We place remote visitors in hospitals, schools and exhibitions, and we own, run and repair the machines ourselves. We need a telepresence avatar robot: a wheeled machine that shows a distant person's face and that this person drives, looks and talks through.

1. 1,000 robots a year, at no more than US$1,500 each for parts and assembly.
2. An upright picture at least 120 mm wide and 190 mm high, its middle 1.15 to 1.45 m above the floor. Sound both ways. The driver also sees the floor ahead.
3. The view tilts at least 50° up and down. The head must not drop when power fails.
4. The base covers no more than 400 mm by 500 mm of floor. One person loads the robot into a van: 17 kg at most.
5. At least 0.7 m/s on indoor floors, over door sills of 8 mm and up ramps of 1 in 12.
6. Three hours between charges at an average draw of 45 W, from a 25.6 V battery.
7. It recharges unattended on our docks: 29.2 V, 2 A, two pads facing up, 44 mm apart, their height adjustable from 55 to 70 mm.
8. It must not tip on a 10° slope, facing any way, with a 0.5 kg accessory hung about 1 m up.
9. Driving forward at full speed, it stops by itself before people and before stairs going down.
10. Bystanders can stop it at a height of 0.9 to 1.3 m. Switched off, it can be wheeled by hand.
11. Between base and head it is at least 100 mm across for most of the height, so that people notice it. Scuffed areas can be renewed separately.
12. The battery comes out without removing the outer body. For repair, the upper part lifts off without unplugging the circuit boards.

# The design

**Tall, light and easily tipped**

The picture has to sit near 1.3 m on a base no longer than 500 mm, so tipping governs the layout. I carry 15 kg as the design mass, 15.5 kg with the accessory. My estimate of the loaded centre of gravity is 330 mm high and 99 mm behind the drive axle, to be confirmed by weighing.

Drive wheels in the middle with casters at both ends would turn neatly. At the foot of a 1 in 12 ramp, with the end casters 300 mm apart, the middle wheels would lift 150 × 150 / 300 / 12 = 6 mm, and they would need springs. I put the driven wheels in front and casters behind. One caster would pass the 10° slope with about 13° sideways in its worst swivel position. Two give about 17°, and I take two. Forward is then the weakest direction: atan(99/330) = 16.7°.

The same two numbers limit braking. The casters lift at 9.81 × 99/330 = 2.9 m/s². The controller therefore holds braking to 1.25 N m a wheel, which is 2 × 1.25/0.075/15.5 = 2.15 m/s². From the 0.8 m/s that the motors can reach, with 40 ms of delay, the robot would stop in about 180 mm. The front cliff sensors look at floor 200 mm ahead of the axle. That is too close for stairs, so the controller limits full speed to 0.7 m/s: 28 + 114 = 142 mm leaves 58.

Weight belongs low. The chassis pan is 6 mm steel, laser cut, with two arms bent up around the battery to the casters. Its thickness takes M5 threads directly, and it needs no casting tool, which the price aim favours. A 3 mm tail plate ties the arms together.

**Wheels for sills and ramps**

The wheels are 150 mm across. A 1 in 12 ramp asks 152 N × 0.083 × 0.075/2 = 0.47 N m of each. An 8 mm sill asks more: with 103 N on the front wheels and a lever of 34 mm, 1.7 N m each. The casters, 66 mm across, then need a push worth 1.6 N m a wheel.

A 40 W motor gives 0.35 N m, and 0.7 N m briefly. Through a 16 to 72 tooth belt, that is 1.5 N m rated and 3 N m peak at the wheel, at 102 rpm or 0.8 m/s. A direct hub motor would need 4.5 times the torque. At equal torque per kilogram, each 0.75 kg motor becomes 3.4 kg, and the robot about 20 kg. The belt wins. Slots in the motor plate tension it, and a moulded guard closes it off from hair.

In hard braking the front wheels carry everything, 76 N each, 56 mm outboard of the outer bearing's centre. From this load the 12 mm axle sees 76 × 55.75/170 = 25 MPa. Even tripled by the notch at its sharp shoulder, that is 75 MPa, small against the roughly 250 that C45 steel bears in rotating bending. With the 6001 bearings 35 mm apart, the outer one takes about 200 N from the wheel, against a rating above 2 kN. Axle, bearings and milled block form one cartridge.

**A shell, and something to notice**

The base shell tucks in below its widest line, so a plain two-part injection tool would not release it. At 1,000 a year I rotomould it in HDPE, 3.5 mm thick, and rout the openings. The undertray is injection moulded ABS. Its nose carries the two dock contacts, 44 mm apart with their tips 62.5 mm above the floor, and two range sensors behind an infrared-clear window.

The allowed band of screen heights makes a lift unnecessary, so the mast is fixed. One aluminium tube 115 mm across with a 2 mm wall would meet the visibility need, but it weighs 2.1 kg and a scuff means replacing it all. I use a 40 × 2 mm tube of 0.7 kg inside four blow-moulded HDPE covers, 115 mm across and about 0.75 kg together. Two covers share a mould. Turned aluminium rings separate them.

Strength does not size the tube. A backward pull tips the robot at 15.5 × 9.81 × 0.206 = 31 N m, which is under 15 MPa in the tube above its socket, where 6063-T6 yields at 170 or more. Camera shake matters more. Over 1,040 mm of free length the tube has a stiffness of 8 N/mm, so braking moves an estimated 1.8 kg of neck and head by 0.5 mm. A 30 mm tube would move 2.5 times as far. The 36 mm bore also takes four leads and the body of the stop button.

The tube is clamped 80 mm deep in a gravity die-cast socket of A356, held by four M6 screws from below. At the top, a milled clamp slides 3 mm either way to settle on the covers, whose lengths vary.

**A head that stays where it was left**

The head holds a 10.1 inch display, the computer, cameras, speakers and microphones in a PC-ABS case 34 mm deep. A folded aluminium carrier takes the computer's heat. One camera sits above the screen, and one under the chin sees the floor.

I estimate 1.1 kg of head, centred 69 mm from the tilt axis: 0.74 N m. The servo is rated at 1.6 N m, so moving the head is no difficulty. Without power, though, its gears hold only 0.25 N m. A friction collar could hold the rest, but the servo would work against it in every nod. I fit a torsion spring instead: 2 mm wire, six coils of 28 mm, 206,000 × 2⁴/(64 × 28 × 6) = 307 N mm per radian, or 5.4 per degree. Wound 68° with the head upright, it should leave 0.22 N m at most. That margin is thin, so a nylon friction washer is bonded to one support. A wave washer in the head's lug presses on it with 70 N at a radius of 14 mm, which at a friction coefficient of 0.2 makes 0.2 N m: together 0.45 N m, twice the load and easy for the servo. Friction varies, so this needs testing. The washer drags in every nod too, but with under half the 0.74 − 0.25 = 0.49 N m that a collar would need.

Two milled supports with 6804 bearings carry the head. The harness passes through the hollow hub on the side away from the servo. A moulded shroud turns with the head and closes the slot in the neck.

**Together and apart**

The drives are built as units and bolted to the pan with the socket and boards. Tray, tail plate and casters follow, then tube, shell, wheels and covers. The hinge is assembled on the bench and clamped to the tube. The head is screwed on, plugged in through windows in its carrier, and closed with its face. The battery goes in last from below.

For a new battery, the robot is laid on its side and four hatch screws come out. Through the empty well a hand reaches the mast's plug and those of the two tail switches. With these out, and four socket screws and six shell screws, shell, mast and head lift off together while the boards stay wired. A single cover is renewed by unplugging the harness at its upper end, taking off the neck and sliding the stack up.

**Against the brief**

1. Price: not costed; parts and assembly must be priced against the US$1,500 before release. The rotomoulded shell, shared capsule mould, laser-cut pan and bought drive parts serve it.
2. Picture: met, 136 × 217 mm, its middle at 1,282 mm. Sound and floor view are provided.
3. Tilt: met, 60° each way. Holding without power: to be tested, with an estimated load of 0.22 against 0.45 N m.
4. Base: met, 353 × 425 mm. Bowed fully, the head reaches about 120 mm ahead of the shell. Mass: 15 kg estimated, to be weighed.
5. Speed: met, 0.7 m/s as limited. Ramp: met, with 0.47 of the rated 1.5 N m a wheel. Sill: to be tested, since it needs more than rated torque and the peak is allowed for only 0.3 s.
6. Running time: met by calculation with a new battery, 25.6 × 6/45 = 3.4 h. Below 45 × 3/(25.6 × 6) = 88% of its capacity it misses the three hours and must be replaced; how soon that comes has to be worked out from the cells' ageing data. With a new battery the brakes below may add 25.6 × 6/3 − 45 = 6 W at most, and each watt that they add raises the 88%.
7. Dock: met, with contacts 44 mm apart and 62.5 mm up, within the pads' 55 to 70 mm. Eight lithium iron phosphate cells charge at 29.2 V.
8. Slope: just over 16° at worst by estimate, with the head bowed, to be confirmed with the weighing.
9. Automatic stop: to be tested. Only 58 mm remains at a stair edge from full speed, and the range sensors may miss clear glass.
10. Stop button: in reach, 1,156 mm high, but its stop is missed on ramps, where the robot creeps on without the brakes below; from full speed it is to be tested. Wheeling by hand: met with the resistors, once the release switch opens the motors' braking circuit; the brakes below need a hand release instead, still to be designed, that is reached from under the tail and leaves the shell free to lift off.
11. Visibility and renewal: met, 115 mm across, in four covers. Narrower at their ends, they still keep 100 mm or more for about 710 of the 934 mm between base and head.
12. Service: met, as described above.

Some weak spots remain. There is no parking brake: resistors across the motors drag with about 75 N per m/s, so a stopped robot creeps down a 1 in 12 ramp at up to 0.17 m/s. If the stop button is pressed or power fails at 0.7 m/s, they brake with up to 75 × 0.7 = 53 N, or 3.4 m/s². That is above the 2.9 m/s² at which the casters lift, so they hop briefly, and this stop needs testing. Both call for spring-applied brakes of 0.25 N m on the motors instead of resistors: 2 × 0.25 × 4.5/0.075 = 30 N holds the ramp's 13 N and brakes at 1.9 m/s². Their mass, price and current must be worked out, and their room: 64 mm lie between the motors' backs, where leads run and the mast's foot lifts out. Only cliff sensors look behind, so reversing is held to 0.25 m/s. Stability also depends on the controller: the full 3 N m used as braking would give 5 m/s² and lift the casters well off the floor. An inertial sensor takes the torque off at a lean of 2° against the floor; a sill under the casters, 305 mm behind the axle, makes only atan(8/305) = 1.5°. This cut-off must also work without the controller: how the sensor alone tells a lean from a ramp has to be worked out, and a test must show that ramps don't trip it.

**Loose on ramps**

Brakes with their hand release and a cut-off that needs no controller are not yet in the model that follows, and both hold up its release.

design.py (build123d, millimetres) builds the pieces and their assembly, and ends with product, the parts list, where each made piece names the folder of its shop programs. Its other words: bodies: what moves as one, the first standing still; joins: how the copies of a body hold; joints: a tree, each at 0 in the pose drawn; couples: gears, screws, belts and cables; rolls: how it runs on the floor; springs: their two ends; cables: drawn only; order: each copy with the way it comes from, and how far; show: about six seconds of the product at work; along: threaded on before the wire is fixed; yearly: how many are made in a year; spec: the ratings, loads, sizes and flows of such a product; drives: what moves each axis; tools: tool points with their payload. Part 1 of 4:

FILE: design.py
"""Telepresence avatar robot. x runs along the drive axle to the robot's left, the front is -y."""

import functools
import math
from collections import namedtuple

from build123d import *


# ---- Axes
AXLE_Z, POLE_Y = 75, 124
TILT_Y, TILT_Z, TILT_RANGE, TILT_STOP = 12, 1222, 60, 63
SWIVEL_X, SWIVEL_Y, TRAIL = 64, 277, 28
SIDES = (1, -1)

# ---- Base shell: a pebble. Sizes at its widest line; fullness 2 is an ellipse, more is squarer
SHELL_BOTTOM, SHELL_WIDEST, SHELL_TOP, SHELL_WALL = 79, 104, 189, 3.5
SHELL_HALF, SHELL_FRONT, SHELL_REAR, SHELL_SHOULDER_Y = 162, -86, 328, 22
PLAN_FULLNESS = (3.8, 2.3)  # front, rear
CROWN_FULLNESS = (4, 2.35, 3.7)  # side, front, rear
SHELL_TUCK = (18, 14, 18)  # side, front, rear
HUMP, HUMP_FROM, HUMP_LENGTH = 9, 172, 135
ARCH_X, ARCH_R, ARCH_CORNER, ARCH_LIP = 143.5, 79, 5, 3
SHELL_OPENING = [(138.5, -44), (138.5, 98), (116, 110), (114, 185), (104, 225), (86, 262), (74, 289), (54, 293), (36, 284)]
OPENING_R, OPENING_TOP, AXLE_NOTCH, NOTCH_TOP = 5, 88, 18, 85
POLE_HOLE = 42
SWITCH_FACE_Y, SWITCH_SILL, SWITCH_X, SWITCH_Z, SWITCH_HOLE = 318, 106, 14, 119, 16.2  # the buttons end 7 behind the sill, which meets a wall first
SWITCH_BODY, RELEASE_BODY = 31, 40  # of the power switch and the brake release beside it
SHELL_SCREWS = [(s * x, y) for x, y in ((70, -59), (127, 125), (22, 296)) for s in SIDES]
RIVET_NUT_D, RIVET_NUT_HEAD = 6, 0.4

# ---- Undertray: rows are a height and the corners of the tub's left half
TRAY_WALL, TRAY_BOTTOM, TRAY_TOP, TRAY_HALF = 2.5, 31, SHELL_BOTTOM - RIVET_NUT_HEAD, 143
TUB_ROWS = [(TRAY_BOTTOM, [(62, -21), (141, -18), (141, 52), (97, 130), (95, 191)]),
            (44, [(62, -38), (142, -34), (142, 66), (105, 135), (104, 196)]),
            (TRAY_TOP, [(62, -73), (TRAY_HALF, -54), (TRAY_HALF, 92), (110, 145), (107, 201)])]
TUB_RADII = (120, 8, 25, 40, 8)
BAY_HALF, BAY_FRONT, BAY_BOTTOM, BAY_DRAFT, CONTACT_D, CONTACT_LENGTH = 54, -77, 66, 1, 5, 11
WINDOW = (98, 11.5, 2)  # the strip under the nose
RANGE_SENSOR, RANGE_X = (18, 7, 5), 37  # behind the strip
CONTACTS = [(s * 22, -67.5) for s in SIDES]
CLIFF_D, CLIFF_LENGTH, POD_HALF, POD_DROP, POD_DRAFT = 12, 9, 9.5, 10, 2
CLIFF_PODS = [((98, -59, 65), (200, -200), 34), ((110, 208, 66), (200, 410), 52)]  # sensor, the spot of floor that it sees (outside the wheels' track), pod's length
TRAY_SCREWS = [(s * x, y) for x, y in ((38, 8), (62, 125)) for s in SIDES]

# ---- Chassis and battery
CASTER_D, CASTER_W, CASTER_STEM, CASTER_THREAD, CASTER_TOP, CASTER_WASHER = 66, 30, 8, 25, 67.5, (8.4, 21, 4)  # washer ISO 7349
TRAY_UNDER, TAIL_T = TRAY_TOP - TRAY_WALL, 3
TAIL_Z, DECK_Z = TRAY_UNDER - TAIL_T, TRAY_UNDER + CASTER_WASHER[2]
TAIL_OUTLINE = [(66, 265, 6), (94, 230, 4), (106, 234, 4), (86, 268, 30), (66, 291, 30), (32, 307, 30)]
PAN_Z, PAN_T, PAN_BEND, RISER_Y, PAN_HALF = 42, 6, 8, 186, 98  # thick enough to be tapped, to bear a foot and to keep the camera steady
PAN_TOP, DECK_TOP = PAN_Z + PAN_T, DECK_Z + PAN_T
PAN_FLOOR = [(107, -28, 6), (107, 40, 6), (PAN_HALF, 62, 6)]
ARM_INSIDE = 75  # the battery passes between the two arms that rise to the casters
PAN_ARM = [(PAN_HALF, 230, 20), (70.5, 289, 10), (50, 289, 6), (50, 262.5, 6), (ARM_INSIDE, 262.5, 12), (ARM_INSIDE, 175, 3)]
BATTERY, BATTERY_CORNER, BATTERY_Y, BRACKET_T = (138, 78, 70), 6, 222, 1.2
FUSE, FUSE_X, BATTERY_SOCKET_X, BATTERY_STRIP_Y = (11, 3.8, 16), 40, -54, -33  # ISO 8820-3 mini; fuse and socket lie along the pack's front
WELL_PLAY, WELL_STOP = 1.5, (70, 10)  # the tray's well, through which the battery comes out downward; width and height of the stop ahead of it
HATCH_OUTLINE = [(69.5, 182.5, 7), (69.5, 203, 2), (92, 203, 4), (92, 231, 6), (65.5, 264, 6)]
STRAP_W, STRAP_HALF, STRAP_FOOT, STRAP_SCREW_X, PAD, PAD_T = 40, 70, 88, 82, (120, 36, 3), 3
STRAP_SCREWS = [(s * STRAP_SCREW_X, 0) for s in SIDES]
HATCH_SCREWS = [(s * STRAP_SCREW_X, BATTERY_Y + y) for y in (-11, 11) for s in SIDES]

# ---- Wheel drive. Its pieces have z along the axle, outward from the bearing block's outer face
DRIVE_X = 108
BLOCK_HALF, BLOCK_ABOVE, BLOCK_BELOW, BLOCK_LENGTH = 27, 20, AXLE_Z - PAN_TOP, 46
AXLE_BEARING, BEARING_SPAN = (12, 28, 8), 35  # bearing 6001
BLOCK_SCREWS = [(s * 21, z) for z in (-9, -30) for s in SIDES]
PLATE_SCREWS = [(s * 12.5, t * 14) for t in SIDES for s in SIDES]
BELT_PITCH, BELT_W, PULLEY_TEETH, PINION_TEETH, PITCH_LINE = 3, 9, 72, 16, 0.38  # HTD 3M
BELT_CENTRES, BELT_ANGLE = 69.9, 28  # for a belt of 282
PULLEY_R, PINION_R = (round(n * BELT_PITCH / math.tau - PITCH_LINE, 2) for n in (PULLEY_TEETH, PINION_TEETH))
GROOVE_W, GROOVE_DEPTH, GROOVE_R, TOOTH_TIP_R = 2.1, 1.3, 0.8, 0.3
PULLEY_Z, PULLEY_W, PULLEY_HUB, PULLEY_LENGTH, PULLEY_BORE, PULLEY_SET_Z = 9, 10, 30, 17.5, 14, 13.8
PULLEY_WINDOWS = (6, 22, 12)  # count, circle radius, diameter
MOTOR_PLATE_T, PLATE_AXLE_R, PLATE_MOTOR_R, PLATE_AXLE_HOLE, MOTOR_SLOT = 4, 40.5, 29, 22, 4
MOTOR_D, MOTOR_LENGTH, MOTOR_PILOT, MOTOR_SHAFT = 57, 76, 22, 6
MOTOR_SCREWS = [(20, 0), (0, 20), (-20, 0), (0, -20)]  # one between the belt's runs and three outside, so that a key reaches them with the belt taut
GUARD_DEPTH, GUARD_WALL, GUARD_SCREWS = 25, 2, [(35, s * 42) for s in SIDES]
COLLAR_D, WHEEL_SEAT, WHEEL_FLAT, CLIP_GROOVE = 16.5, 12, 4.5, 11.5
AXLE_END = 59.85  # the wheel's washer squeezes the hub by 0.15, then bears on steel
AXLE_KEY_W, AXLE_KEY_LENGTH, AXLE_KEY_FLOOR, AXLE_KEY_Z, KEYWAY_TOP = 5, 16, 4, 18, 9.3  # DIN 6885

# ---- Wheel
WHEEL_X, WHEEL_D, WHEEL_W, RIM_R, RIM_INSIDE = 146, 150, 27.5, 67.5, 64.4
WHEEL_WEB, WHEEL_HUB, HUB_LENGTH, WHEEL_RIBS, RIB_TOP = 3, 19, 22, 6, 19.5
CAP_D, CAP_PROUD, CAP_WALL, CAP_BRIM_R = 120, 3, 2, 63.2
BEAD_R, BEAD_Z, BEAD_ARC, CAP_BARB, FINGER_W, FINGER_T, PRY_NOTCH = 63.6, 12, 13, 0.5, 12, 1.6, 8

# ---- Pole and its covers
TUBE_D, TUBE_WALL = 40, 2  # one drawn tube, EN 754-7
NECK_SETTING = 3  # the neck is slid up or down so far, until it rests on the covers
SOCKET_HALF, SOCKET_FLANGE_T, SOCKET_HUB, SOCKET_HEIGHT, SOCKET_DEPTH, SOCKET_WAY = 50, 10, 60, 134, 80, 34
SOCKET_FLANGE = [(18, -37, 8), (SOCKET_HALF, -21, 8), (SOCKET_HALF, SOCKET_HALF, 10)]  # its front is cut back to pass between the motors
SOCKET_LUG, SOCKET_LUG_Y, SOCKET_PINCH_Y, SOCKET_PINCH_Z, SOCKET_SEAT = 29, 42, 29.5, (122, 92), 10
SOCKET_PIN_X, SOCKET_PIN_Z, SOCKET_DRAFT = 25, 114, 1.5
PORT_THREAD, PORT_X, PORT_Z, PORT_SPOT, PLUG_END = 16, 26, 36, 24, 48  # the mast's connector, M16 x 1.5, which a hand reaches through the battery's well
LEAD_SPREAD = 2.2  # leads side by side lie so far from their middle
SOCKET_ACCESS = 12  # unplugged, and with the screws of socket and shell out from below, shell, pole and head lift off as one
SOCKET_DOWEL, SOCKET_DOWELS = (6, 16), [(s * 40, 13) for s in SIDES]
SLIT, SLIT_SAW, SLIT_SAW_AT = 2, 80, (54, 72)  # the slit runs down the whole bore
SOCKET_SCREWS = [(s * 40, y) for y in (40, -13) for s in SIDES]
CLAMP_BORE = TUBE_D + 0.2  # in the socket and the neck clamp: it takes a tube 0.15 oversize, with its anodising
TUBE_FOOT = PAN_TOP + SOCKET_HEIGHT - SOCKET_DEPTH
CROWN_WASHER = (41, 54, 4)  # bore, diameter, thickness: through it the shell's crown rests on the socket
COVER_D, COVER_WALL, COVER_BORE = 115, 2.5, 46
SHORT_CAPSULE, LONG_CAPSULE, BALL = 192, 293, 99
RING_D, RING_T, RING_EDGE, RING_RECESS, RING_WEB, RING_BORE = 61, 3, 0.8, 53, 1, 40.4
BUSH_FLANGE, BUSH_LENGTH, BUSH_BORE, BUSH_LIP_Z = 52, 9, 39.7, 7
STACK = (SHORT_CAPSULE, LONG_CAPSULE, BALL, LONG_CAPSULE)
RING_Z = [SHELL_TOP + sum(STACK[:k]) + k * RING_T for k in range(len(STACK) + 1)]

# ---- Neck covers, about the corner of their centre line
NECK_Y, NECK_HALF, NECK_DEPTH, NECK_CORNER, NECK_BEND, NECK_DRAFT, SEAM = 126, 55, 32.5, 29, 25, 1.5, 0.4
NOSE_R, NOSE_WALL, NOSE_LAP = 33, 2.2, 19
NECK_FOOT, NECK_NOSE = RING_Z[-1] + RING_T - TILT_Z, TILT_Y - NECK_Y
NECK_TUCK = [(0, 34, 27, 25), (3, 40.5, 29.3, 26.5), (8, 45.5, 30.7, 27.5), (16, 50, 31.7, 28.3), (28, 53.3, 32.3, 28.8), (45, NECK_HALF, NECK_DEPTH, NECK_CORNER)]  # rise, half width, half depth, corner
OUTER_WALL, INNER_WALL, ARM_DRAFT, NOSE_DRAFT = 2.8, 2, 0.7, 1.2  # the arm narrows toward the nose
SLOT_HALF, SLOT_BACK = 13.6, 15  # 1.2 beside the shroud
BUTTON_D, BUTTON_HEIGHT, BUTTON_BODY, BUTTON_Z, BUTTON_DISH, BUTTON_FLOOR = 40, 12, 20, -66, 45, 26.5  # the stop button, in a dish in the neck's back
NECK_SCREWS = [(s * x, z) for x, z in ((38, -35), (33, -90)) for s in SIDES]

# ---- Neck frame, about the top of the pole
CLAMP_HALF, CLAMP_DEPTH, CLAMP_HEIGHT, WING_HALF, WING_Y = 30.5, 24, 40, 43, (-14, -8)
CLAMP_PINCH_X, CLAMP_PINCH_Z, CLAMP_PIN_Z = 25.5, (-33, -20), -26
CLAMP_SCREWS, CLAMP_DOWELS = [(22, -19), (-22, -19), (-21, 17)], [(s * 23.5, -11) for s in SIDES]
FRAME_DOWEL, DOWEL_DEPTH = (3, 10), 7
FRAME_T, FRAME_HALF, FRAME_Y, FRAME_CORNER, GROMMET_HOLE = 5, 28, (-73, 22), 6, 22

# ---- Tilt hinge. Its pieces have z along the axis, x to the rear and y up
TILT_BEARING = (20, 32, 7)  # bearing 6804
TILT_SEAT = TILT_BEARING[1] - 0.02  # N7
SUPPORT_R, SUPPORT_TOP, SUPPORT_STEP, SUPPORT_TAIL, SUPPORT_HOLE, SUPPORT_SCREWS, SUPPORT_DOWELS = 20, 14, 35.5, 86, 28, (48, 74), (55, 81)
SERVO_SUPPORT_Z, IDLER_SUPPORT_Z, SUPPORT_SHOULDER, SERVO_PLATE_T, RELIEF_R = (-17, -5), (13, 21.5), 1.5, 4, 38
SERVO_BODY, SERVO_NOSE, SERVO_SCREWS = (46, 25, 31), 10, [(x, s * 8.5) for x in (23, 31) for s in SIDES]
SPLINE_TEETH, SPLINE_D, SPLINE_ROOT = 25, 6, 5.5  # servo spline, 25 teeth
LUG_Z, LUG_HUB_R, LUG_R, STEM_HALF, STEM_SCREW_Y, CHANNEL_W, CHANNEL_Z = (-4, 12), 16, 29, 14, 9.3, 9.5, 2
HUB_HEX, HUB_JOURNAL, HUB_FLANGE, HUB_FLANGE_T, HUB_BORE, DRIVE_NOSE, CABLE_NOSE, HUB_SET_Z = 17, 9.5, 23, 1.5, 14, 5.6, 9.6, (-1.2, 7.5)
COUPLER_HEX, COUPLER_SOCKET, COUPLER_LENGTH, COUPLER_Z = 10, 10.04, 17, -16.5  # the lug's set screw reaches through the hub and clamps all three
STOP_R, STOP_D, STOP_LENGTH, STOP_PIN, STOP_PIN_LENGTH = 23, 8, 9, 6, 24
FRICTION_WASHER, WAVE_WASHER = (20.4, 34, 0.8), (25, 31.5, 1.7)  # bore, diameter, height as fitted: they hold the head without power
WAVE_SEAT = (12.3, 17, 1.5)  # the recess in the lug: its radii and depth
DRUM_LENGTH, DRUM_RIM, DRUM_RIM_T, TANG_HOLE = 17, 35, 3, 2.2  # the cable hub carries the balance spring
COIL_WIRE, COIL_R, COIL_TURNS, COIL_PITCH, COIL_Z, COIL_LEG, TANG_BEND, TANG = 2, 14, 6, 2.1, 22.7, 20, 4, 4
COIL_PRELOAD = 68  # degrees that the spring is wound with the head upright
TRUNK_X = 49  # the trunk's leads run between the cable hub's end and the neck's side
SHROUD_R, SHROUD_HALF, SHROUD_WALL = 32.4, 12.4, 2
SHROUD_SCREWS = [(-14, s * 20.3) for s in SIDES]

# ---- Head, about the middle of its face: y up, z to the front
FACE_Y, HEAD_Z, HEAD_W, HEAD_H, HEAD_ARC, HEAD_CORNER = -58, 1278, 174, 310, 205, 25
HEAD_SEAM, HEAD_DEPTH, HEAD_WALL, HEAD_RIM, RECESS, WEB_BACK = -9, 34, 2, 2.4, -1.6, -3.6
BACK_ROWS = [(HEAD_SEAM - SEAM, 0), (-13, 0.2), (-17, 1), (-21, 3.6), (-25.5, 8.4), (-29.5, 14), (-32.5, 20), (-HEAD_DEPTH, 27)]  # depth, inset
SCREEN, SCREEN_Y, DISPLAY, CHIN_Y = (136, 217), 4, (143, 229, 5), -112
CAMERA_Y, CAMERA_HOLE, CAMERA_SCREW_X, CAMERA_SEAT = 129, 15, 11, -9.6
KEY, KEY_Y, KEY_PROUD, KEY_FLANGE, KEY_WALL = (14, 19), -131, 1.9, 1.2, 1.4
GRILLE_T, GRILLE_SLOT, GRILLE_PITCH, GRILLE_BORDER = 2, 1.2, 5, 3.5
GLASS_T, GLASS_ROOM, TAPE_T = 1.1, 1.1, 0.5
GASKET_T, CUSHION_FRAME_T, CUSHION_FRAME_W, DISPLAY_Z = 1, 5, 10, -9.3
CARRIER_Z, CARRIER_T, TAB_HALF, TAB_ROOT, TAB_Y, TAB_END = -15.8, 3, 12, -105, -133, -28
CARRIER_WINDOWS = [(0, 94, 76, 24), (0, -5, 84, 38)]  # x, y, width, height; through them a finger reaches the computer's sockets
CUSHION_GAP = 84  # the leads of the chin pass here
CARRIER_SCREWS = [(s * 52, y) for y in (96, -93) for s in SIDES]
CASE_SCREWS, CASE_JOINT = [(s * 78.5, y) for y in (100, 0, -100) for s in SIDES], -14
COMPUTER, COMPUTER_Y, COMPUTER_Z, SINK = (100, 64), 47, -18.8, (40, 40, 8.5)
THERMAL_PAD, THERMAL_PAD_T = (30, 30, 1), 3.5  # leads the processor's heat into the carrier
COMPUTER_SCREWS = [(s * 46, COMPUTER_Y + t * 28) for t in SIDES for s in SIDES]
LOWER_SOCKETS = {"left speaker": (37.5, 6), "data": (28, 9), "power": (18, 7), "display": (0, 20), "chin": (-16, 7), "floor camera": (-26, 9), "right speaker": (-37.5, 6)}  # x, width
USB_Y, USB_Z, USB_NOSE, USB_INNER_Y = -80, -11.4, (9.4, 3.8), COMPUTER_Y - 15  # USB type C, in the head's right side
TOUCH_SPRING_D, TOUCH_SPRING_BORE = 10, 4
SPEAKER, SPEAKER_AT, MICROPHONE_AT, ANTENNA_AT = (32, 15, 8), (47, -127), (14, -138), (28, 112)
SOUND_PORT_D, SOUND_PORT_X = 3, 2.5 * GRILLE_PITCH  # the microphones hear through the grille's innermost slots
FLOOR_CAMERA_Z, FLOOR_SCREW_X, FLOOR_LENS_D, FLOOR_LENS_PROUD = -22.5, 7.5, 9, 1.5  # the lens ends below the chin, and so sees from the base to the horizon
VENTS = [(6 * k, y) for y in (COMPUTER_Y + 22, COMPUTER_Y - 36) for k in range(-4, 5)]
STEM_LENGTH = TILT_Y - FACE_Y + CARRIER_Z
STEM_AT = (sum(LUG_Z) / 2, TILT_Z - HEAD_Z)

# ---- Circuit boards. Sockets are named with their place on the board
BOARD_T, BOARD_CORNER, SPACER = 1.6, 2, 8
POWER_BOARD, POWER_Y, POWER_SCREWS = (112, 92), 22, [(s * 51, t * 40) for t in SIDES for s in SIDES]
POWER_SOCKETS = {"battery": (-19, 46), "trunk": (0, 46), "on": (14, 46), "stop": (27, 46), "charge": (0, -46), "motors": (-20, 24), "logic": (20, 24)}
MOTOR_BOARD, MOTOR_BOARD_Y, MOTOR_BOARD_SCREWS = (206, 64), -3, [(s * 67, 3 + t * 20) for t in SIDES for s in SIDES]
MOTOR_SOCKETS = {"motors": (-20, 15), "logic": (20, 15), "left phases": (56, 0), "right phases": (-56, 0), "left encoder": (40, 27), "right encoder": (-40, 27),
                 "data": (6, 32), "servo": (-6, 32), "cliff 1": (52, -27), "cliff 2": (-52, -27), "cliff 3": (30, -27), "cliff 4": (-30, -27),
                 "range 1": (70, -27), "range 2": (-70, -27), "left release": (90, 22), "right release": (-90, -22)}
CHIN_BOARD, CHIN_BOARD_Z, CHIN_SCREWS, CHIN_SOCKET = (56, 29), -10.2, [(s * 23.5, 2) for s in SIDES], (-16, 14)

# ---- Standard sizes
PITCH = {2: 0.4, 3: 0.5, 4: 0.7, 5: 0.8, 6: 1, 8: 1.25, 16: 1.5}
TAP_DRILL = {2: 1.6, 3: 2.5, 4: 3.3, 5: 4.2, 6: 5, 8: 6.8, 16: 14.5}
CLEARANCE = {2: 2.4, 3: 3.4, 4: 4.5, 5: 5.5, 6: 6.6, 8: 9}
DOWEL_PRESS, DOWEL_SLIP = -0.03, 0.1  # reamed holes, against the pin; the play lets a pair of pins into holes from another jig
PILOT, PIN_DRAFT = {2.2: 1.8, 2.9: 2.4}, 0.55  # tapping screws in plastics

CENTRE = [(0, 0)]
UP, DOWN, LEFT, RIGHT, BACK, FORTH = (0, 0, 1), (0, 0, -1), (1, 0, 0), (-1, 0, 0), (0, 1, 0), (0, -1, 0)
CUT = Mode.SUBTRACT


# ---- Features that many pieces share

def tan(degrees):
    return math.tan(math.radians(degrees))


def polar(r, degrees):
    return r * math.cos(math.radians(degrees)), r * math.sin(math.radians(degrees))


def mirrored(half):
    """A closed outline from its left half."""
    return [*half, *((-p[0], *p[1:]) for p in reversed(half))]


def rounded(corners, radius=0):
    """A sketch through corners (x, y) or (x, y, radius)."""
    radii = [c[2] if len(c) > 2 else radius for c in corners]
    points = [Vector(*c[:2]) for c in corners]
    arcs = []
    for before, p, after, r in zip(points[-1:] + points, points, points[1:] + points[:1], radii):
        a, b = (before - p).normalized(), (after - p).normalized()
        half = math.acos(a.dot(b)) / 2
        arcs.append((p + a * r / math.tan(half), p + (a + b).normalized() * (r / math.sin(half) - r), p + b * r / math.tan(half)))
    edges = []
    for arc, following, r in zip(arcs, arcs[1:] + arcs[:1], radii):
        if r:
            edges.append(Edge.make_three_point_arc(*arc))
        if (following[0] - arc[2]).length > 1e-6:
            edges.append(Edge.make_line(arc[2], following[0]))
    face = Face(Wire(edges))
    return face if face.normal_at().Z > 0 else -face


def oblong(w, h, r, x=0, y=0):
    return rounded([(x + w / 2, y - h / 2), (x + w / 2, y + h / 2), (x - w / 2, y + h / 2), (x - w / 2, y - h / 2)], r)


def level(sketch, z):
    return sketch.moved(Location((0, 0, z)))


def raised(sketch, z0, z1, draft=0, mode=Mode.ADD, on=Plane.XY):
    """Extrudes a sketch from z0 to z1; it narrows by the draft on its way."""
    for face in sketch.faces():
        face = face if (face.normal_at().Z > 0) == (z1 > z0) else -face
        extrude(on.location * level(face, z0), abs(z1 - z0), taper=draft, mode=mode)


def post(d, z0, z1, places=CENTRE, draft=0, mode=Mode.ADD, on=Plane.XY):
    """Rounds that are d across at z0 and narrow by the draft toward z1."""
    length = abs(z1 - z0)
    planes = [Plane(on.from_local_coords((x, y, z0)), x_dir=on.x_dir, z_dir=on.z_dir * (z1 - z0)) for x, y in places]
    add([Solid.make_cone(d / 2, d / 2 - length * tan(draft), length, p) if draft else Solid.make_cylinder(d / 2, length, p) for p in planes], mode=mode)


def hole(d, z0, z1, places=CENTRE, draft=0, on=Plane.XY):
    post(d, z0, z1, places, draft, CUT, on)


def slab(x0, x1, y0, y1, z0, z1, mode=Mode.ADD):
    add(Solid.make_box(abs(x1 - x0), abs(y1 - y0), abs(z1 - z0), Plane((min(x0, x1), min(y0, y1), min(z0, z1)))), mode=mode)


def turned(profile, mode=Mode.ADD):
    """Revolves corners (radius, z) or (radius, z, fillet) about z."""
    revolve(Plane.XZ.location * rounded(profile), Axis.Z, mode=mode)


def hexagon(across_flats):
    return rounded([polar(across_flats / math.sqrt(3), 60 * k) for k in range(6)])


def flatted(d, flat):
    """A round with a flat toward +y."""
    x = math.sqrt(d * d / 4 - flat * flat)
    return Face(Wire([Edge.make_three_point_arc((-x, flat), (0, -d / 2), (x, flat)), Edge.make_line((x, flat), (-x, flat))]))


def hull(r0, r1, distance):
    """Two circles on the x axis and their tangents."""
    angle = math.degrees(math.acos((r0 - r1) / distance))
    (ax, ay), (bx, by) = polar(r0, angle), polar(r1, angle)
    bx += distance
    return Face(Wire([Edge.make_three_point_arc((ax, ay), (-r0, 0), (ax, -ay)), Edge.make_line((ax, -ay), (bx, -by)),
                      Edge.make_three_point_arc((bx, -by), (distance + r1, 0), (bx, by)), Edge.make_line((bx, by), (ax, ay))]))


def bent_strip(line, t, r):
    """The section of sheet t thick, on the left of a line of square corners, with inner bend radius r."""
    points = [Vector(*p) for p in line]
    ways = [(b - a).normalized() for a, b in zip(points, points[1:])]
    lefts = [Vector(-w.Y, w.X) * t for w in ways]
    near, far = [(*line[0], 0)], [(*tuple(points[0] + lefts[0])[:2], 0)]
    for p, a, b, u, v in zip(points[1:], ways, ways[1:], lefts, lefts[1:]):
        turns_left = a.cross(b).Z > 0
        near.append((p.X, p.Y, r + t * turns_left))
        far.append((*tuple(p + u + v)[:2], r + t * (not turns_left)))
    return rounded([*near, (*line[-1], 0), (*tuple(points[-1] + lefts[-1])[:2], 0), *reversed(far)])


Bore = namedtuple("Bore", "at along d depth tap thread sink ream", defaults=(0, 0, 0, 0))


def tapped(m, at, along, depth, through=False):
    """A metric thread; a blind one is drilled three pitches deeper."""
    return Bore(at, along, TAP_DRILL[m], depth if through else round(depth + 3 * PITCH[m], 1), m, depth)


def reamed(pin, fit, at, along, depth):
    return Bore(at, along, pin - 0.2, depth, ream=pin + fit)


def drilled(bores):
    for b in bores:
        on = Plane(b.at, z_dir=b.along)
        hole(b.ream or b.d, 0, b.depth, on=on)
        if b.tap:
            hole(b.tap, 0, b.thread, on=on)
        if b.sink:
            hole(b.sink, 0, (b.sink - b.d) / 2, draft=45, on=on)


# ---- Base shell

def pebble_point(rise, turn):
    """A point of the shell's skin: rise from -90 (bottom) over 0 (widest line) to 90 (crown), turn round the plan."""
    out, height = polar(1, rise)
    if rise >= 0:
        side, front, rear = (out ** (2 / n) for n in CROWN_FULLNESS)
        half, y0, y1 = SHELL_HALF * side, POLE_Y + (SHELL_FRONT - POLE_Y) * front, POLE_Y + (SHELL_REAR - POLE_Y) * rear
        z = SHELL_WIDEST + (SHELL_TOP - SHELL_WIDEST) * height
    else:
        front = rear = 1
        half, y0, y1 = (size - way * tuck * (1 - out) for size, way, tuck in zip((SHELL_HALF, SHELL_FRONT, SHELL_REAR), (1, -1, 1), SHELL_TUCK))
        z = SHELL_WIDEST + (SHELL_WIDEST - SHELL_BOTTOM) * height
    shoulder = POLE_Y + (SHELL_SHOULDER_Y - POLE_Y) * front
    c, s = polar(1, turn)
    n, reach = (2 + (PLAN_FULLNESS[0] - 2) * front, shoulder - y0) if s < 0 else (2 + (PLAN_FULLNESS[1] - 2) * rear, y1 - shoulder)
    across, along = abs(c) / half, abs(s) / ((y1 - y0) / 2 + reach) * 2
    k = (across ** n + along ** n) ** (-1 / n)
    y = shoulder + math.copysign(reach * along * k, s)
    ramp = min(max((y - HUMP_FROM) / HUMP_LENGTH, 0), 1)
    return Vector(c * k, y, z + HUMP * ramp * ramp * (3 - 2 * ramp) * max(height, 0) ** 2)


def pebble_ring(rise, inset=0, z=None):
    points = []
    for turn in range(90, 450, 6):
        p = pebble_point(rise, turn)
        if inset:
            normal = (pebble_point(rise, turn + 0.5) - pebble_point(rise, turn - 0.5)).cross(pebble_point(rise + 0.2, turn) - pebble_point(rise - 0.2, turn))
            p -= normal.normalized() * inset * (rise > -90)
        points.append(p if z is None else Vector(p.X, p.Y, z))
    return Wire([Edge.make_spline(points, periodic=True, parameters=list(range(len(points) + 1)))])


@functools.cache
def shell_body(inset=0):
    """The closed body that the mould forms, or the room in it."""
    rises = (-72, -54, -36, -18, 0, 7, 14, 21, 28, 35, 42, 49, 55, 61, 66, 71, 75, 78.5, 81.5, 84, 85.7)
    rings = [pebble_ring(-90, inset, SHELL_BOTTOM + inset), *(pebble_ring(r, inset) for r in rises), pebble_ring(87, inset, SHELL_TOP - inset)]
    with BuildPart() as body:
        add(Solid.make_loft(rings))
        arch = Plane.XZ.location * rounded([(0, -inset), (ARCH_R + inset, -inset, ARCH_CORNER + inset), (ARCH_R + inset, 40), (0, 40)])
        revolve(Plane((ARCH_X, 0, AXLE_Z), x_dir=DOWN, z_dir=LEFT).location * arch, Axis((0, 0, AXLE_Z), LEFT), mode=CUT)
        if not inset:
            skin = body.faces().sort_by(SortBy.AREA)[-1]
            fillet([e for e in skin.edges() if min((e @ t).X for t in (0, 0.5, 1)) > ARCH_X - 0.1 and abs(e.center().Y) < ARCH_R + 1], ARCH_LIP)
        split(bisect_by=Plane.YZ)
        mirror(about=Plane.YZ)
        y, z = SWITCH_FACE_Y - inset, SWITCH_SILL - inset
        raised(rounded([(y, z, 3 + inset), (SHELL_REAR + 9, z), (SHELL_REAR + 9, SHELL_TOP), (y, SHELL_TOP)]), -80, 80, mode=CUT, on=Plane.YZ)
    return body.part


SWITCH_HOLES = [Bore((s * SWITCH_X, SWITCH_FACE_Y, SWITCH_Z), FORTH, SWITCH_HOLE, 6) for s in SIDES]


def make_base_shell():
    with BuildPart() as shell:
        add(shell_body())
        add(shell_body(SHELL_WALL), mode=CUT)
        raised(rounded(mirrored(SHELL_OPENING), OPENING_R), SHELL_BOTTOM - 1, OPENING_TOP, mode=CUT)
        slab(-WHEEL_X, WHEEL_X, -AXLE_NOTCH / 2, AXLE_NOTCH / 2, AXLE_Z, NOTCH_TOP, CUT)
        hole(RIVET_NUT_D, SHELL_BOTTOM - 1, SHELL_BOTTOM + 5, SHELL_SCREWS)
        hole(POLE_HOLE, SHELL_TOP + 2, SHELL_TOP - 8, [(0, POLE_Y)])
        drilled(SWITCH_HOLES)
    return shell.part


# ---- Undertray

def tub(inset=0, above=0):
    """The tray's tub, or the room in it. Its walls slope, so each corner moves in by its own amount."""
    moves = [(0, 1.45), (-1, 1.35), (-1, -0.3), (-1.05, -0.4), (-1, -1)]
    sections = []
    for (z, corners), lift, lean in zip(TUB_ROWS, (inset, 0.1 * inset, 0), (0.3, 1, 1)):
        half = [(x + dx * inset * (0.9 if lift == inset else 1), y + dy * inset * (lean if dy > 0 else 1), r - inset) for (x, y), (dx, dy), r in zip(corners, moves, TUB_RADII)]
        sections.append(level(rounded(mirrored(half)), z + lift).outer_wire())
    if above:
        sections.append(level(sections[-1], above))
    return Solid.make_loft(sections, ruled=True)


def bay(inset=0, above=0):
    """The nose that carries the charge contacts and the range sensors."""
    with BuildPart() as nose:
        raised(oblong(2 * (BAY_HALF - inset), 40 - 2 * inset, 5 - inset, y=BAY_FRONT + 20), TRAY_TOP + above, BAY_BOTTOM + inset, BAY_DRAFT)
    return nose.part


def well(grow=0, above=0):
    """The battery's way out, or with grow the wall round it."""
    play = WELL_PLAY + grow
    with BuildPart() as way:
        raised(oblong(BATTERY[0] + 2 * play, BATTERY[1] + 2 * play, BATTERY_CORNER + play, y=BATTERY_Y), TRAY_TOP + above, TRAY_BOTTOM - 1, -1)
    return way.part


def range_notches(mode):
    for s in SIDES:
        raised(oblong(RANGE_SENSOR[0] + 1, 8, 0, s * RANGE_X, BAY_FRONT), BAY_BOTTOM + TRAY_WALL + 0.5, TRAY_TOP + 1, -1, mode)


def axle_notch():
    return rounded(mirrored([(AXLE_NOTCH / 2, AXLE_Z - 9, 6), (AXLE_NOTCH / 2 + 1, TRAY_TOP + 1)]))


CLIFF_BEAMS = [(Vector(s * at[0], *at[1:]), Vector(s * spot[0], spot[1]), length) for at, spot, length in CLIFF_PODS for s in SIDES]


def pods(inset=0, above=0):
    """The cliff sensors' pods, or the room in them: each has a face square to its beam."""
    solids = []
    for at, spot, length in CLIFF_BEAMS:
        way = Vector(spot.X - at.X, spot.Y - at.Y)
        slope, plan = at.Z / way.length, Plane((at.X, at.Y, 0), x_dir=way, z_dir=UP).location
        sections = []
        for z in (at.Z - POD_DROP + inset, TRAY_TOP + above):
            front, half = (z - at.Z) * slope - inset * math.hypot(1, slope), POD_HALF - inset + (z - at.Z) * tan(POD_DRAFT)
            sections.append((plan * level(oblong(front + length, 2 * half, 1.6 - inset / 4, (front - length) / 2), z)).outer_wire())
        solids.append(Solid.make_loft(sections, ruled=True))
    return solids


CLIFF_HOLES = [Bore(tuple(at), tuple((at - spot).normalized()), CLIFF_D, TRAY_WALL + 0.5) for at, spot, _ in CLIFF_BEAMS]
POLE_SCREWS = [(x, POLE_Y + y) for x, y in SOCKET_SCREWS]
SWIVELS = [(s * SWIVEL_X, SWIVEL_Y) for s in SIDES]


def tray_moulding():
    with BuildPart() as tray:
        raised(Face(pebble_ring(-72, z=0)), TRAY_UNDER, TRAY_TOP)
        for s in SIDES:
            slab(s * (TRAY_HALF - 1), s * 200, -100, 200, 0, 100, CUT)
        add([tub(), bay(), *pods()])
        add([tub(TRAY_WALL, 2), bay(TRAY_WALL, 2), *pods(TRAY_WALL, 2)], mode=CUT)
        with BuildPart():
            post(13.5, TRAY_TOP, TRAY_BOTTOM, SHELL_SCREWS[:2], -1)
            add(well(TRAY_WALL))
            add(tub(TRAY_WALL / 2, 2), mode=Mode.INTERSECT)
        add(well(), mode=CUT)
        raised(oblong(WELL_STOP[0], TRAY_WALL, 0, y=BATTERY_Y - BATTERY[1] / 2 - WELL_PLAY - TRAY_WALL / 2), TRAY_TOP, TRAY_TOP + WELL_STOP[1], 1)
        post(10, TRAY_TOP, DECK_Z, HATCH_SCREWS, 1)
        hole(CLEARANCE[4], TRAY_UNDER, DECK_Z, HATCH_SCREWS)
        range_notches(CUT)
        post(14, PAN_Z, TRAY_BOTTOM + 1, TRAY_SCREWS, -5)
        hole(10.5, TRAY_BOTTOM, PAN_Z - TRAY_WALL, TRAY_SCREWS, 5)
        hole(CLEARANCE[4], TRAY_BOTTOM, PAN_Z, TRAY_SCREWS)
        hole(9, TRAY_UNDER, 50, SHELL_SCREWS[:2], -1)
        hole(CLEARANCE[4], TRAY_UNDER, TRAY_TOP, SHELL_SCREWS)
        hole(SOCKET_ACCESS, TRAY_BOTTOM, TRAY_BOTTOM + TRAY_WALL, POLE_SCREWS)
        hole(CASTER_WASHER[1] + 2, TRAY_UNDER, TRAY_TOP, SWIVELS)
        raised(axle_notch(), -WHEEL_X, WHEEL_X, mode=CUT, on=Plane.YZ)
        hole(CLEARANCE[CONTACT_D], BAY_BOTTOM, BAY_BOTTOM + TRAY_WALL, CONTACTS)
    return tray.part


def make_undertray():
    with BuildPart() as tray:
        add(tray_moulding())
        drilled(CLIFF_HOLES)
    return tray.part


def make_nose_window():
    """Dark to the eye and clear to infrared; it is bonded on the tray's nose, and carries the range sensors."""
    with BuildPart() as window:
        raised(oblong(*WINDOW[:2], 1), 0, WINDOW[2])
    return window.part


# ---- Chassis

BLOCK_PLACES = [(s * (DRIVE_X + z), y) for s in SIDES for y, z in BLOCK_SCREWS]
PAN_HOLES = [*(tapped(m, (x, y, z), DOWN, PAN_T, True) for m, z, places in ((5, PAN_TOP, BLOCK_PLACES), (4, PAN_TOP, TRAY_SCREWS), (3, PAN_TOP, [(x, POWER_Y + y) for x, y in POWER_SCREWS]),
                                                                            (4, DECK_TOP, [(x, BATTERY_Y + y) for x, y in STRAP_SCREWS] + HATCH_SCREWS)) for x, y in places),
             *(reamed(SOCKET_DOWEL[0], DOWEL_SLIP, (x, POLE_Y + y, PAN_TOP), DOWN, PAN_T) for x, y in SOCKET_DOWELS),
             *(Bore((x, y, z), DOWN, CLEARANCE[m], PAN_T) for m, z, places in ((6, PAN_TOP, POLE_SCREWS), (CASTER_STEM, DECK_TOP, SWIVELS)) for x, y in places)]


def make_chassis_pan():
    """The one frame of the base: a floor for drives and pole, and two arms round the battery to the casters, where the tail plate ties them."""
    with BuildPart() as pan:
        side = bent_strip([(-40, PAN_Z), (RISER_Y + PAN_T, PAN_Z), (RISER_Y + PAN_T, DECK_Z), (320, DECK_Z)], PAN_T, PAN_BEND)
        raised(side, -120, 120, on=Plane.YZ)
        raised(rounded(mirrored(PAN_FLOOR + PAN_ARM)), 0, 100, mode=Mode.INTERSECT)
        drilled(PAN_HOLES)
    return pan.part


TAIL_HOLES = [(CLEARANCE[CASTER_STEM], SWIVELS), (CLEARANCE[4], SHELL_SCREWS[4:])]


def make_tail_plate():
    """The casters' stems clamp it under the pan's arms, and it carries the rear of tray and shell."""
    with BuildPart() as plate:
        raised(rounded(mirrored(TAIL_OUTLINE)), 0, TAIL_T)
        for d, places in TAIL_HOLES:
            hole(d, 0, TAIL_T, places)
    return plate.part


def make_battery_tray():
    """The hatch under the well, of the pan's plate: it ties the arms, holds the battery up against the strap's pad, and bares the fuse when it is off."""
    with BuildPart() as tray:
        raised(rounded(mirrored(HATCH_OUTLINE)), 0, PAN_T)
        hole(CLEARANCE[4], 0, PAN_T, HATCH_SCREWS)
    return tray.part


STRAP_RISE = TRAY_UNDER + BATTERY[2] + PAD_T * 0.7 - DECK_TOP  # the pad is squeezed by 30%


def make_battery_strap():
    with BuildPart() as strap:
        line = [(-STRAP_FOOT, 0), (-STRAP_HALF, 0), (-STRAP_HALF, STRAP_RISE), (STRAP_HALF, STRAP_RISE), (STRAP_HALF, 0), (STRAP_FOOT, 0)]
        raised(bent_strip(line, BRACKET_T, BRACKET_T), -STRAP_W / 2, STRAP_W / 2, on=Plane.XZ)
        raised(oblong(2 * STRAP_FOOT, STRAP_W, 3), 0, 100, mode=Mode.INTERSECT)
        hole(CLEARANCE[4], 0, BRACKET_T, STRAP_SCREWS)
    return strap.part


def make_battery_pad():
    with BuildPart() as pad:
        raised(oblong(*PAD), 0, PAD_T)
    return pad.part


def make_crown_washer():
    bore, d, t = CROWN_WASHER
    with BuildPart() as washer:
        post(d, 0, t)
        hole(bore, 0, t)
    return washer.part


# ---- Wheel drive

BLOCK_TOP_HOLES = [*(Bore((x, BLOCK_ABOVE, z), FORTH, CLEARANCE[5], BLOCK_ABOVE + BLOCK_BELOW) for x, z in BLOCK_SCREWS),
                   *(tapped(3, (MOTOR_BOARD_Y + y, BLOCK_ABOVE, x - DRIVE_X), FORTH, 8) for x, y in MOTOR_BOARD_SCREWS[::2])]
BLOCK_FACE_HOLES = [tapped(4, (x, y, 0), DOWN, 9) for x, y in PLATE_SCREWS]
BLOCK_SEAT, BLOCK_WAY = BEARING_SPAN + AXLE_BEARING[2], 23


def make_bearing_block():
    seat = AXLE_BEARING[1] / 2
    with BuildPart() as block:
        slab(-BLOCK_HALF, BLOCK_HALF, -BLOCK_BELOW, BLOCK_ABOVE, -BLOCK_LENGTH, 0)
        turned([(0, 0), (0, -BLOCK_LENGTH), (BLOCK_WAY / 2, -BLOCK_LENGTH), (BLOCK_WAY / 2, -BLOCK_SEAT), (seat, -BLOCK_SEAT), (seat, -0.5), (seat + 0.5, 0)], CUT)
        drilled(BLOCK_TOP_HOLES + BLOCK_FACE_HOLES)
    return block.part


SPACER_D, SPACER_BORE, SPACER_LENGTH = AXLE_BEARING[1] - 0.1, 24, BEARING_SPAN - AXLE_BEARING[2]


def make_bearing_spacer():
    r = SPACER_D / 2
    with BuildPart() as spacer:
        turned([(SPACER_BORE / 2, 0), (r, 0), (r, SPACER_LENGTH - 0.4), (r - 0.4, SPACER_LENGTH), (SPACER_BORE / 2, SPACER_LENGTH)])
    return spacer.part


WHEEL_Z = WHEEL_X - DRIVE_X
JOURNAL_R, PULLEY_SEAT_R, WHEEL_SEAT_R = AXLE_BEARING[0] / 2 + 0.003, PULLEY_BORE / 2 - 0.01, WHEEL_SEAT / 2 - 0.01  # k5 for the bearings, f7 for the hubs
AXLE_INBOARD = [(JOURNAL_R - 0.5, -BLOCK_LENGTH), (JOURNAL_R, -BLOCK_LENGTH + 0.5), (JOURNAL_R, 0), (COLLAR_D / 2, 0)]

AXLE_OUTBOARD = [(COLLAR_D / 2, PULLEY_Z), (PULLEY_SEAT_R, PULLEY_Z), (PULLEY_SEAT_R, WHEEL_Z - 0.3), (PULLEY_SEAT_R - 0.3, WHEEL_Z), (WHEEL_SEAT_R, WHEEL_Z),
                 (WHEEL_SEAT_R, AXLE_END - 0.5), (WHEEL_SEAT_R - 0.5, AXLE_END)]
KEY_SEAT = Plane((0, AXLE_KEY_FLOOR, AXLE_KEY_Z), x_dir=UP, z_dir=BACK)
AXLE_THREAD, CLIP_GROOVE_W = tapped(5, (0, 0, AXLE_END), DOWN, 12), 1.1


def make_axle():
    with BuildPart() as axle:
        turned([(0, -BLOCK_LENGTH), *AXLE_INBOARD, *AXLE_OUTBOARD, (0, AXLE_END)])
        turned([(CLIP_GROOVE / 2, -BLOCK_SEAT), (CLIP_GROOVE / 2, -BLOCK_SEAT - CLIP_GROOVE_W), (9, -BLOCK_SEAT - CLIP_GROOVE_W), (9, -BLOCK_SEAT)], CUT)  # DIN 471
        slab(-9, 9, WHEEL_FLAT, 9, WHEEL_Z, AXLE_END, CUT)
        with BuildSketch(KEY_SEAT):
            SlotOverall(AXLE_KEY_LENGTH, AXLE_KEY_W)
        extrude(amount=AXLE_KEY_W, mode=CUT)
        drilled([AXLE_THREAD])
    return axle.part


def eared(sketch):
    """The outline of the motor plate or the guard's flange, with the ears for the guard's screws."""
    with BuildSketch() as outline:
        add(sketch)
        add(oblong(14, 2 * GUARD_SCREWS[0][1] + 12, 6, GUARD_SCREWS[0][0]))
    return outline.sketch


GUARD_THREADS = [tapped(3, (x, y, MOTOR_PLATE_T), DOWN, MOTOR_PLATE_T, True) for x, y in GUARD_SCREWS]


def motor_plate_blank():
    """x runs from the axle to the motor. The slots tension the belt."""
    with BuildSketch() as blank:
        add(eared(hull(PLATE_AXLE_R, PLATE_MOTOR_R, BELT_CENTRES)))
        Circle(PLATE_AXLE_HOLE / 2, mode=CUT)
        with Locations(Rot(0, 0, -BELT_ANGLE)), Locations(*PLATE_SCREWS):
            Circle(CLEARANCE[4] / 2, mode=CUT)
        with Locations((BELT_CENTRES, 0)):
            SlotCenterToCenter(MOTOR_SLOT, MOTOR_PILOT + 0.3, mode=CUT)
            with Locations(*MOTOR_SCREWS):
                SlotCenterToCenter(MOTOR_SLOT, CLEARANCE[4], mode=CUT)
    return blank.sketch


def make_motor_plate():
    with BuildPart() as plate:
        raised(motor_plate_blank(), 0, MOTOR_PLATE_T)
        drilled(GUARD_THREADS)
    return plate.part


def guard_body(inset=0):
    with BuildPart() as body:
        raised(hull(PLATE_AXLE_R - inset, PLATE_MOTOR_R - inset, BELT_CENTRES), 0, GUARD_DEPTH - inset, 1)
        fillet(body.faces().sort_by(Axis.Z)[-1].edges(), 3.5 - inset)
    return body.part


def make_belt_guard():
    with BuildPart() as guard:
        add(guard_body())
        raised(oblong(14, 2 * GUARD_SCREWS[0][1] + 12, 6, GUARD_SCREWS[0][0]), 0, GUARD_WALL)
        add(guard_body(GUARD_WALL), mode=CUT)
        hole(PULLEY_BORE + 1.5, 0, GUARD_DEPTH)
        hole(CLEARANCE[3], 0, GUARD_WALL, GUARD_SCREWS)
    return guard.part


# ---- Wheel

RIM_EDGE = RIM_R - 0.5
RIM_CROWN = [(RIM_EDGE, 0), (RIM_R, WHEEL_W / 2), (RIM_EDGE, WHEEL_W)]  # keys the tyre
WHEEL_BORE = (WHEEL_SEAT + 0.04, WHEEL_FLAT + 0.03)
BEAD_TURNS = [Rot(0, 0, 360 * (k + 0.5) / WHEEL_RIBS - BEAD_ARC / 2) for k in range(WHEEL_RIBS)]  # the cap's fingers snap in under six beads


def bead_windows(mode):
    """Under each bead the mould reaches through the web."""
    for turn in BEAD_TURNS:
        raised(turn * Rot(0, 0, BEAD_ARC / 2) * oblong(4.5, 17, 0.6, RIM_INSIDE - 1.8), 0, BEAD_Z, 0.6, mode)


def make_wheel_core():
    bead = Plane.XZ.location * rounded([(BEAD_R, BEAD_Z), (RIM_INSIDE + 1, BEAD_Z), (RIM_INSIDE + 1, BEAD_Z + 4), (RIM_INSIDE, BEAD_Z + 4), (BEAD_R, BEAD_Z + 1)])
    with BuildPart() as core:
        turned([(0, 0), *RIM_CROWN, (RIM_INSIDE + 0.05, WHEEL_W), (RIM_INSIDE - 0.25, WHEEL_WEB, 1.5), (WHEEL_HUB / 2 + 0.3, WHEEL_WEB, 1.5), (WHEEL_HUB / 2, HUB_LENGTH), (0, HUB_LENGTH)])
        revolve([turn * bead for turn in BEAD_TURNS], Axis.Z, BEAD_ARC)
        bead_windows(CUT)
        rib = rounded([(-1.2, 1), (1.2, 1), (0.9, RIB_TOP), (-0.9, RIB_TOP)])
        for k in range(WHEEL_RIBS):
            raised(rib, WHEEL_HUB / 2 - 1, RIM_INSIDE + 1, on=Plane.YZ.rotated((0, 0, 360 * k / WHEEL_RIBS)))
        raised(flatted(*WHEEL_BORE), 0, HUB_LENGTH, mode=CUT)
    return core.part


def tyred_disc(inside=((0, 0), (0, WHEEL_W))):
    """The tread, closed along these corners."""
    r = WHEEL_D / 2
    with BuildPart() as tyre:
        with BuildSketch(Plane.XZ):
            with BuildLine():
                Polyline((RIM_EDGE + 1.5, 0), *inside, (RIM_EDGE + 1.5, WHEEL_W))
                Spline((RIM_EDGE + 1.5, WHEEL_W), (r - 2.6, WHEEL_W - 4.5), (r, WHEEL_W / 2), (r - 2.6, 4.5), (RIM_EDGE + 1.5, 0))
            make_face()
        revolve(axis=Axis.Z)
    return tyre.part


def make_tyre():
    return tyred_disc(RIM_CROWN)


BRIM_Z, BARB_R, BARB_Z, FINGER_END = WHEEL_W - CAP_WALL, BEAD_R + CAP_BARB, BEAD_Z - 1.1, BEAD_Z - 3


def finger_ways(low, inner, mode=Mode.ADD):
    """The tapered strips in which the cap's fingers lie, from a radius outward."""
    strip = rounded(mirrored([(FINGER_W / 2 - (BRIM_Z - low) * tan(1.5), low), (FINGER_W / 2, BRIM_Z)]))
    for k in range(WHEEL_RIBS):
        raised(strip, inner, 2 * WHEEL_D, mode=mode, on=Plane.YZ.rotated((0, 0, 360 * (k + 0.5) / WHEEL_RIBS)))


def make_wheel_cap():
    """Six fingers with barbs sloped both ways: 30 N put it on, 60 N or a blade in the notch take it off. Forks on the wheel's ribs seat and clock it."""
    face, r, brim, neck = WHEEL_W + CAP_PROUD, CAP_D / 2, CAP_BRIM_R + 0.03, BEAD_R - 0.15
    with BuildPart() as cap:
        finger_ways(FINGER_END, r)
        turned([(brim - FINGER_T, BRIM_Z), (brim, BRIM_Z), (neck, BEAD_Z + 0.1), (BARB_R, BARB_Z + 0.55), (BARB_R, BARB_Z), (neck - 0.2, FINGER_END), (neck - 1.4, FINGER_END)], Mode.INTERSECT)
        turned([(0, face), (r - 0.1, face, 1), (r, WHEEL_W), (CAP_BRIM_R, WHEEL_W), (brim, BRIM_Z), (r - CAP_WALL, BRIM_Z), (r - CAP_WALL - 0.1, face - CAP_WALL), (0, face - CAP_WALL)])
        for k in range(WHEEL_RIBS):
            turn = Rot(0, 0, 360 * k / WHEEL_RIBS)
            raised(turn * oblong(1.8, 8, 0, r + 1), BRIM_Z, RIB_TOP - 2.5, 1)
            raised(turn * oblong(4, 2.5, 0, r + 1), RIB_TOP - 2.5, RIB_TOP, 3, CUT)
        raised(Rot(0, 0, 90 / WHEEL_RIBS) * oblong(6, PRY_NOTCH, 1, r + 3.3), BRIM_Z, WHEEL_W, mode=CUT)
    return cap.part


# ---- Pole

def socket_casting():
    """The socket's outside as cast."""
    with BuildPart() as casting:
        raised(rounded(mirrored(SOCKET_FLANGE)), 0, SOCKET_FLANGE_T, SOCKET_DRAFT)
        with BuildSketch() as hub:
            Circle(SOCKET_HUB / 2)
            add(oblong(SOCKET_LUG, SOCKET_LUG_Y, 5, y=SOCKET_LUG_Y / 2))
            fillet([v for v in hub.vertices() if 0 < v.Y < SOCKET_HUB / 2], 5)
        extrude(amount=SOCKET_HEIGHT, taper=SOCKET_DRAFT)
        fillet(casting.faces().filter_by(Plane.XY).group_by(Axis.Z)[1][0].inner_wires()[0].edges(), 3)
    return casting.part


SOCKET_PORT_HOLE = tapped(PORT_THREAD, (PORT_X, 0, PORT_Z), RIGHT, 13, True)
SOCKET_PIN_HOLE, SOCKET_SPOT = tapped(5, (SOCKET_PIN_X, 0, SOCKET_PIN_Z), RIGHT, 8, True), 12
SOCKET_FOOT_HOLES = [tapped(6, (x, y, 0), UP, SOCKET_FLANGE_T, True) for x, y in SOCKET_SCREWS]
SOCKET_DOWEL_HOLES = [reamed(SOCKET_DOWEL[0], DOWEL_PRESS, (x, y, 0), UP, SOCKET_FLANGE_T) for x, y in SOCKET_DOWELS]


def make_pole_socket():
    r, floor = CLAMP_BORE / 2, SOCKET_HEIGHT - SOCKET_DEPTH
    with BuildPart() as socket:
        add(socket_casting())
        turned([(0, 0), (SOCKET_WAY / 2, 0), (SOCKET_WAY / 2, floor), (r, floor), (r, SOCKET_HEIGHT - 1), (r + 1, SOCKET_HEIGHT), (0, SOCKET_HEIGHT)], CUT)
        hole(SOCKET_SPOT, SOCKET_PIN_X, 30, [(0, SOCKET_PIN_Z)], on=Plane.YZ)
        hole(PORT_SPOT, PORT_X, 32, [(0, PORT_Z)], on=Plane.YZ)
        pinches = [(SOCKET_PINCH_Y, z) for z in SOCKET_PINCH_Z]
        hole(SOCKET_SPOT, SOCKET_SEAT, 30, pinches, on=Plane.YZ)
        hole(CLEARANCE[6], 0, 30, pinches, on=Plane.YZ)
        hole(6, 0, -30, pinches, on=Plane.YZ)
        with BuildSketch(Plane.YZ):  # the slit, which ends in the saw's arc
            with Locations((SLIT_SAW_AT[0], SLIT_SAW_AT[1] + SOCKET_DEPTH / 2)):
                SlotCenterToCenter(SOCKET_DEPTH, SLIT_SAW, rotation=90)
        extrude(amount=SLIT / 2, both=True, mode=CUT)
        drilled([SOCKET_PORT_HOLE, SOCKET_PIN_HOLE, *SOCKET_FOOT_HOLES, *SOCKET_DOWEL_HOLES])
    return socket.part


TUBE_LENGTH = TILT_Z - NECK_SETTING - TUBE_FOOT
TUBE_PIN_HOLE = Bore((TUBE_D / 2, 0, PAN_TOP + SOCKET_PIN_Z - TUBE_FOOT), RIGHT, CLEARANCE[5], 4)
PIN_SLOT = Plane((0, TUBE_D / 2, TUBE_LENGTH + NECK_SETTING + CLAMP_PIN_Z), x_dir=UP, z_dir=BACK)
BUTTON_SLOT_W = SWITCH_HOLE + 2  # the stop button's body reaches into the tube, where its lead runs


def make_pole_tube():
    with BuildPart() as tube:
        post(TUBE_D, 0, TUBE_LENGTH)
        hole(TUBE_D - 2 * TUBE_WALL, 0, TUBE_LENGTH)
        drilled([TUBE_PIN_HOLE])
        with BuildSketch(PIN_SLOT):
            SlotCenterToCenter(2 * NECK_SETTING, CLEARANCE[4])
            with Locations((BUTTON_Z - CLAMP_PIN_Z, 0)):
                SlotCenterToCenter(2 * NECK_SETTING, BUTTON_SLOT_W)
        extrude(amount=-3 * TUBE_WALL, mode=CUT)
    return tube.part


def cover_body(length, inset=0):
    """A capsule or the ball: spherical ends."""
    r, end = COVER_D / 2 - inset, BALL / 2 - inset
    flat, low, high = math.sqrt(r * r - end * end), BALL / 2, length - BALL / 2
    with BuildPart() as body:
        with BuildSketch(Plane.XZ):
            with BuildLine():
                Polyline((flat, inset), (0, inset), (0, length - inset), (flat, length - inset))
                if high > low:
                    RadiusArc((flat, length - inset), (r, high), r)
                    Line((r, high), (r, low))
                    RadiusArc((r, low), (flat, inset), r)
                else:
                    ThreePointArc((flat, length - inset), (r, low), (flat, inset))
            make_face()
        revolve(axis=Axis.Z)
    return body.part


def pole_cover(length):
    with BuildPart() as cover:
        add(cover_body(length))
        add(cover_body(length, COVER_WALL), mode=CUT)
        hole(COVER_BORE, 0, length)
    return cover.part


def make_short_capsule():
    return pole_cover(SHORT_CAPSULE)


def make_long_capsule():
    return pole_cover(LONG_CAPSULE)


def make_ball():
    return pole_cover(BALL)


RING_STEP = (RING_T - RING_WEB) / 2


def make_cover_bush():
    outer, inner = COVER_BORE / 2 + 0.25, BUSH_BORE / 2
    with BuildPart() as bush:
        turned([(inner + 0.6, -RING_STEP), (BUSH_FLANGE / 2, -RING_STEP), (BUSH_FLANGE / 2, 0), (outer, 0), (outer - 0.1, BUSH_LIP_Z), (outer - 0.9, BUSH_LENGTH),
                (inner + 0.7, BUSH_LENGTH), (inner, BUSH_LIP_Z)])
    return bush.part


def make_ring():
    r, recess = RING_D / 2, RING_RECESS / 2
    with BuildPart() as ring:
        turned([(RING_BORE / 2, RING_STEP), (recess, RING_STEP), (recess, 0), (r, 0, RING_EDGE), (r, RING_T, RING_EDGE), (recess, RING_T), (recess, RING_T - RING_STEP), (RING_BORE / 2, RING_T - RING_STEP)])
    return ring.part


# ---- Neck covers

def neck_section(inset=0, half=NECK_HALF, depth=NECK_DEPTH, corner=NECK_CORNER):
    """Widest at the seam, with draft to both sides."""
    a, b = half - inset, depth - inset
    side = a - b * tan(NECK_DRAFT)
    return rounded(mirrored([(side, -b, corner - inset), (a, 0, 0), (side, b, corner - inset)]))


@functools.cache
def neck_body(inset=0, draft=ARM_DRAFT):
    """The neck's skin, or the room in it: tucked foot, upright, elbow, arm and a round nose about the tilt axis."""
    with BuildPart() as body:
        rows = []
        for k, (rise, half, depth, corner) in enumerate(NECK_TUCK):
            last = k == len(NECK_TUCK) - 1
            rows.append(level(neck_section(inset, half, depth, corner), NECK_FOOT + rise + (0 if last else inset * (1, 0.75, 0.45, 0.25, 0.1)[k])))
        loft(rows)
        floor, rise = NECK_FOOT + inset + 0.03, 40 * tan(ARM_DRAFT)
        raised(rounded([(0, floor), (-40, floor + rise), (0, floor - 20), (40, floor + rise)]), -60, 60, mode=CUT, on=Plane.YZ)
        raised(neck_section(inset), NECK_FOOT + NECK_TUCK[-1][0], -NECK_BEND)
        outside_bend = neck_section(inset) & Face.make_rect(200, 100, Plane((0, 50 - NECK_BEND, 0)))
        revolve(level(outside_bend, -NECK_BEND), Axis((0, -NECK_BEND, -NECK_BEND), LEFT), 90)
        cheek = NOSE_LAP / 2 - NECK_NOSE
        raised(neck_section(inset), NECK_BEND, cheek, draft, on=Plane.XZ)
        extrude(body.faces().sort_by(Axis.Y)[0], NOSE_R, taper=draft and NOSE_DRAFT)
        r = NOSE_R - NOSE_WALL * bool(inset)
        raised(oblong(50, 90, 0, NECK_NOSE - 25) - rounded([(NECK_NOSE - r, -r, r), (0, -r), (0, r), (NECK_NOSE - r, r, r)]), -60, 60, mode=CUT, on=Plane.YZ)
    return body.part


SEAM_RISE = (NOSE_LAP - NECK_NOSE) * tan(ARM_DRAFT)


def behind_seam(gap=0, far=200):
    """All that lies on the outer cover's side of the seam, as a sketch in y and z."""
    return rounded([(gap, -far), (far, -far), (far, far), (NECK_NOSE + 4 + gap, far), (NECK_NOSE + 4 + gap, 40), (NECK_NOSE - NOSE_LAP + 1.7 * gap, gap + SEAM_RISE), (gap, gap, NECK_BEND + gap)])


NECK_POLE_Y = POLE_Y - NECK_Y
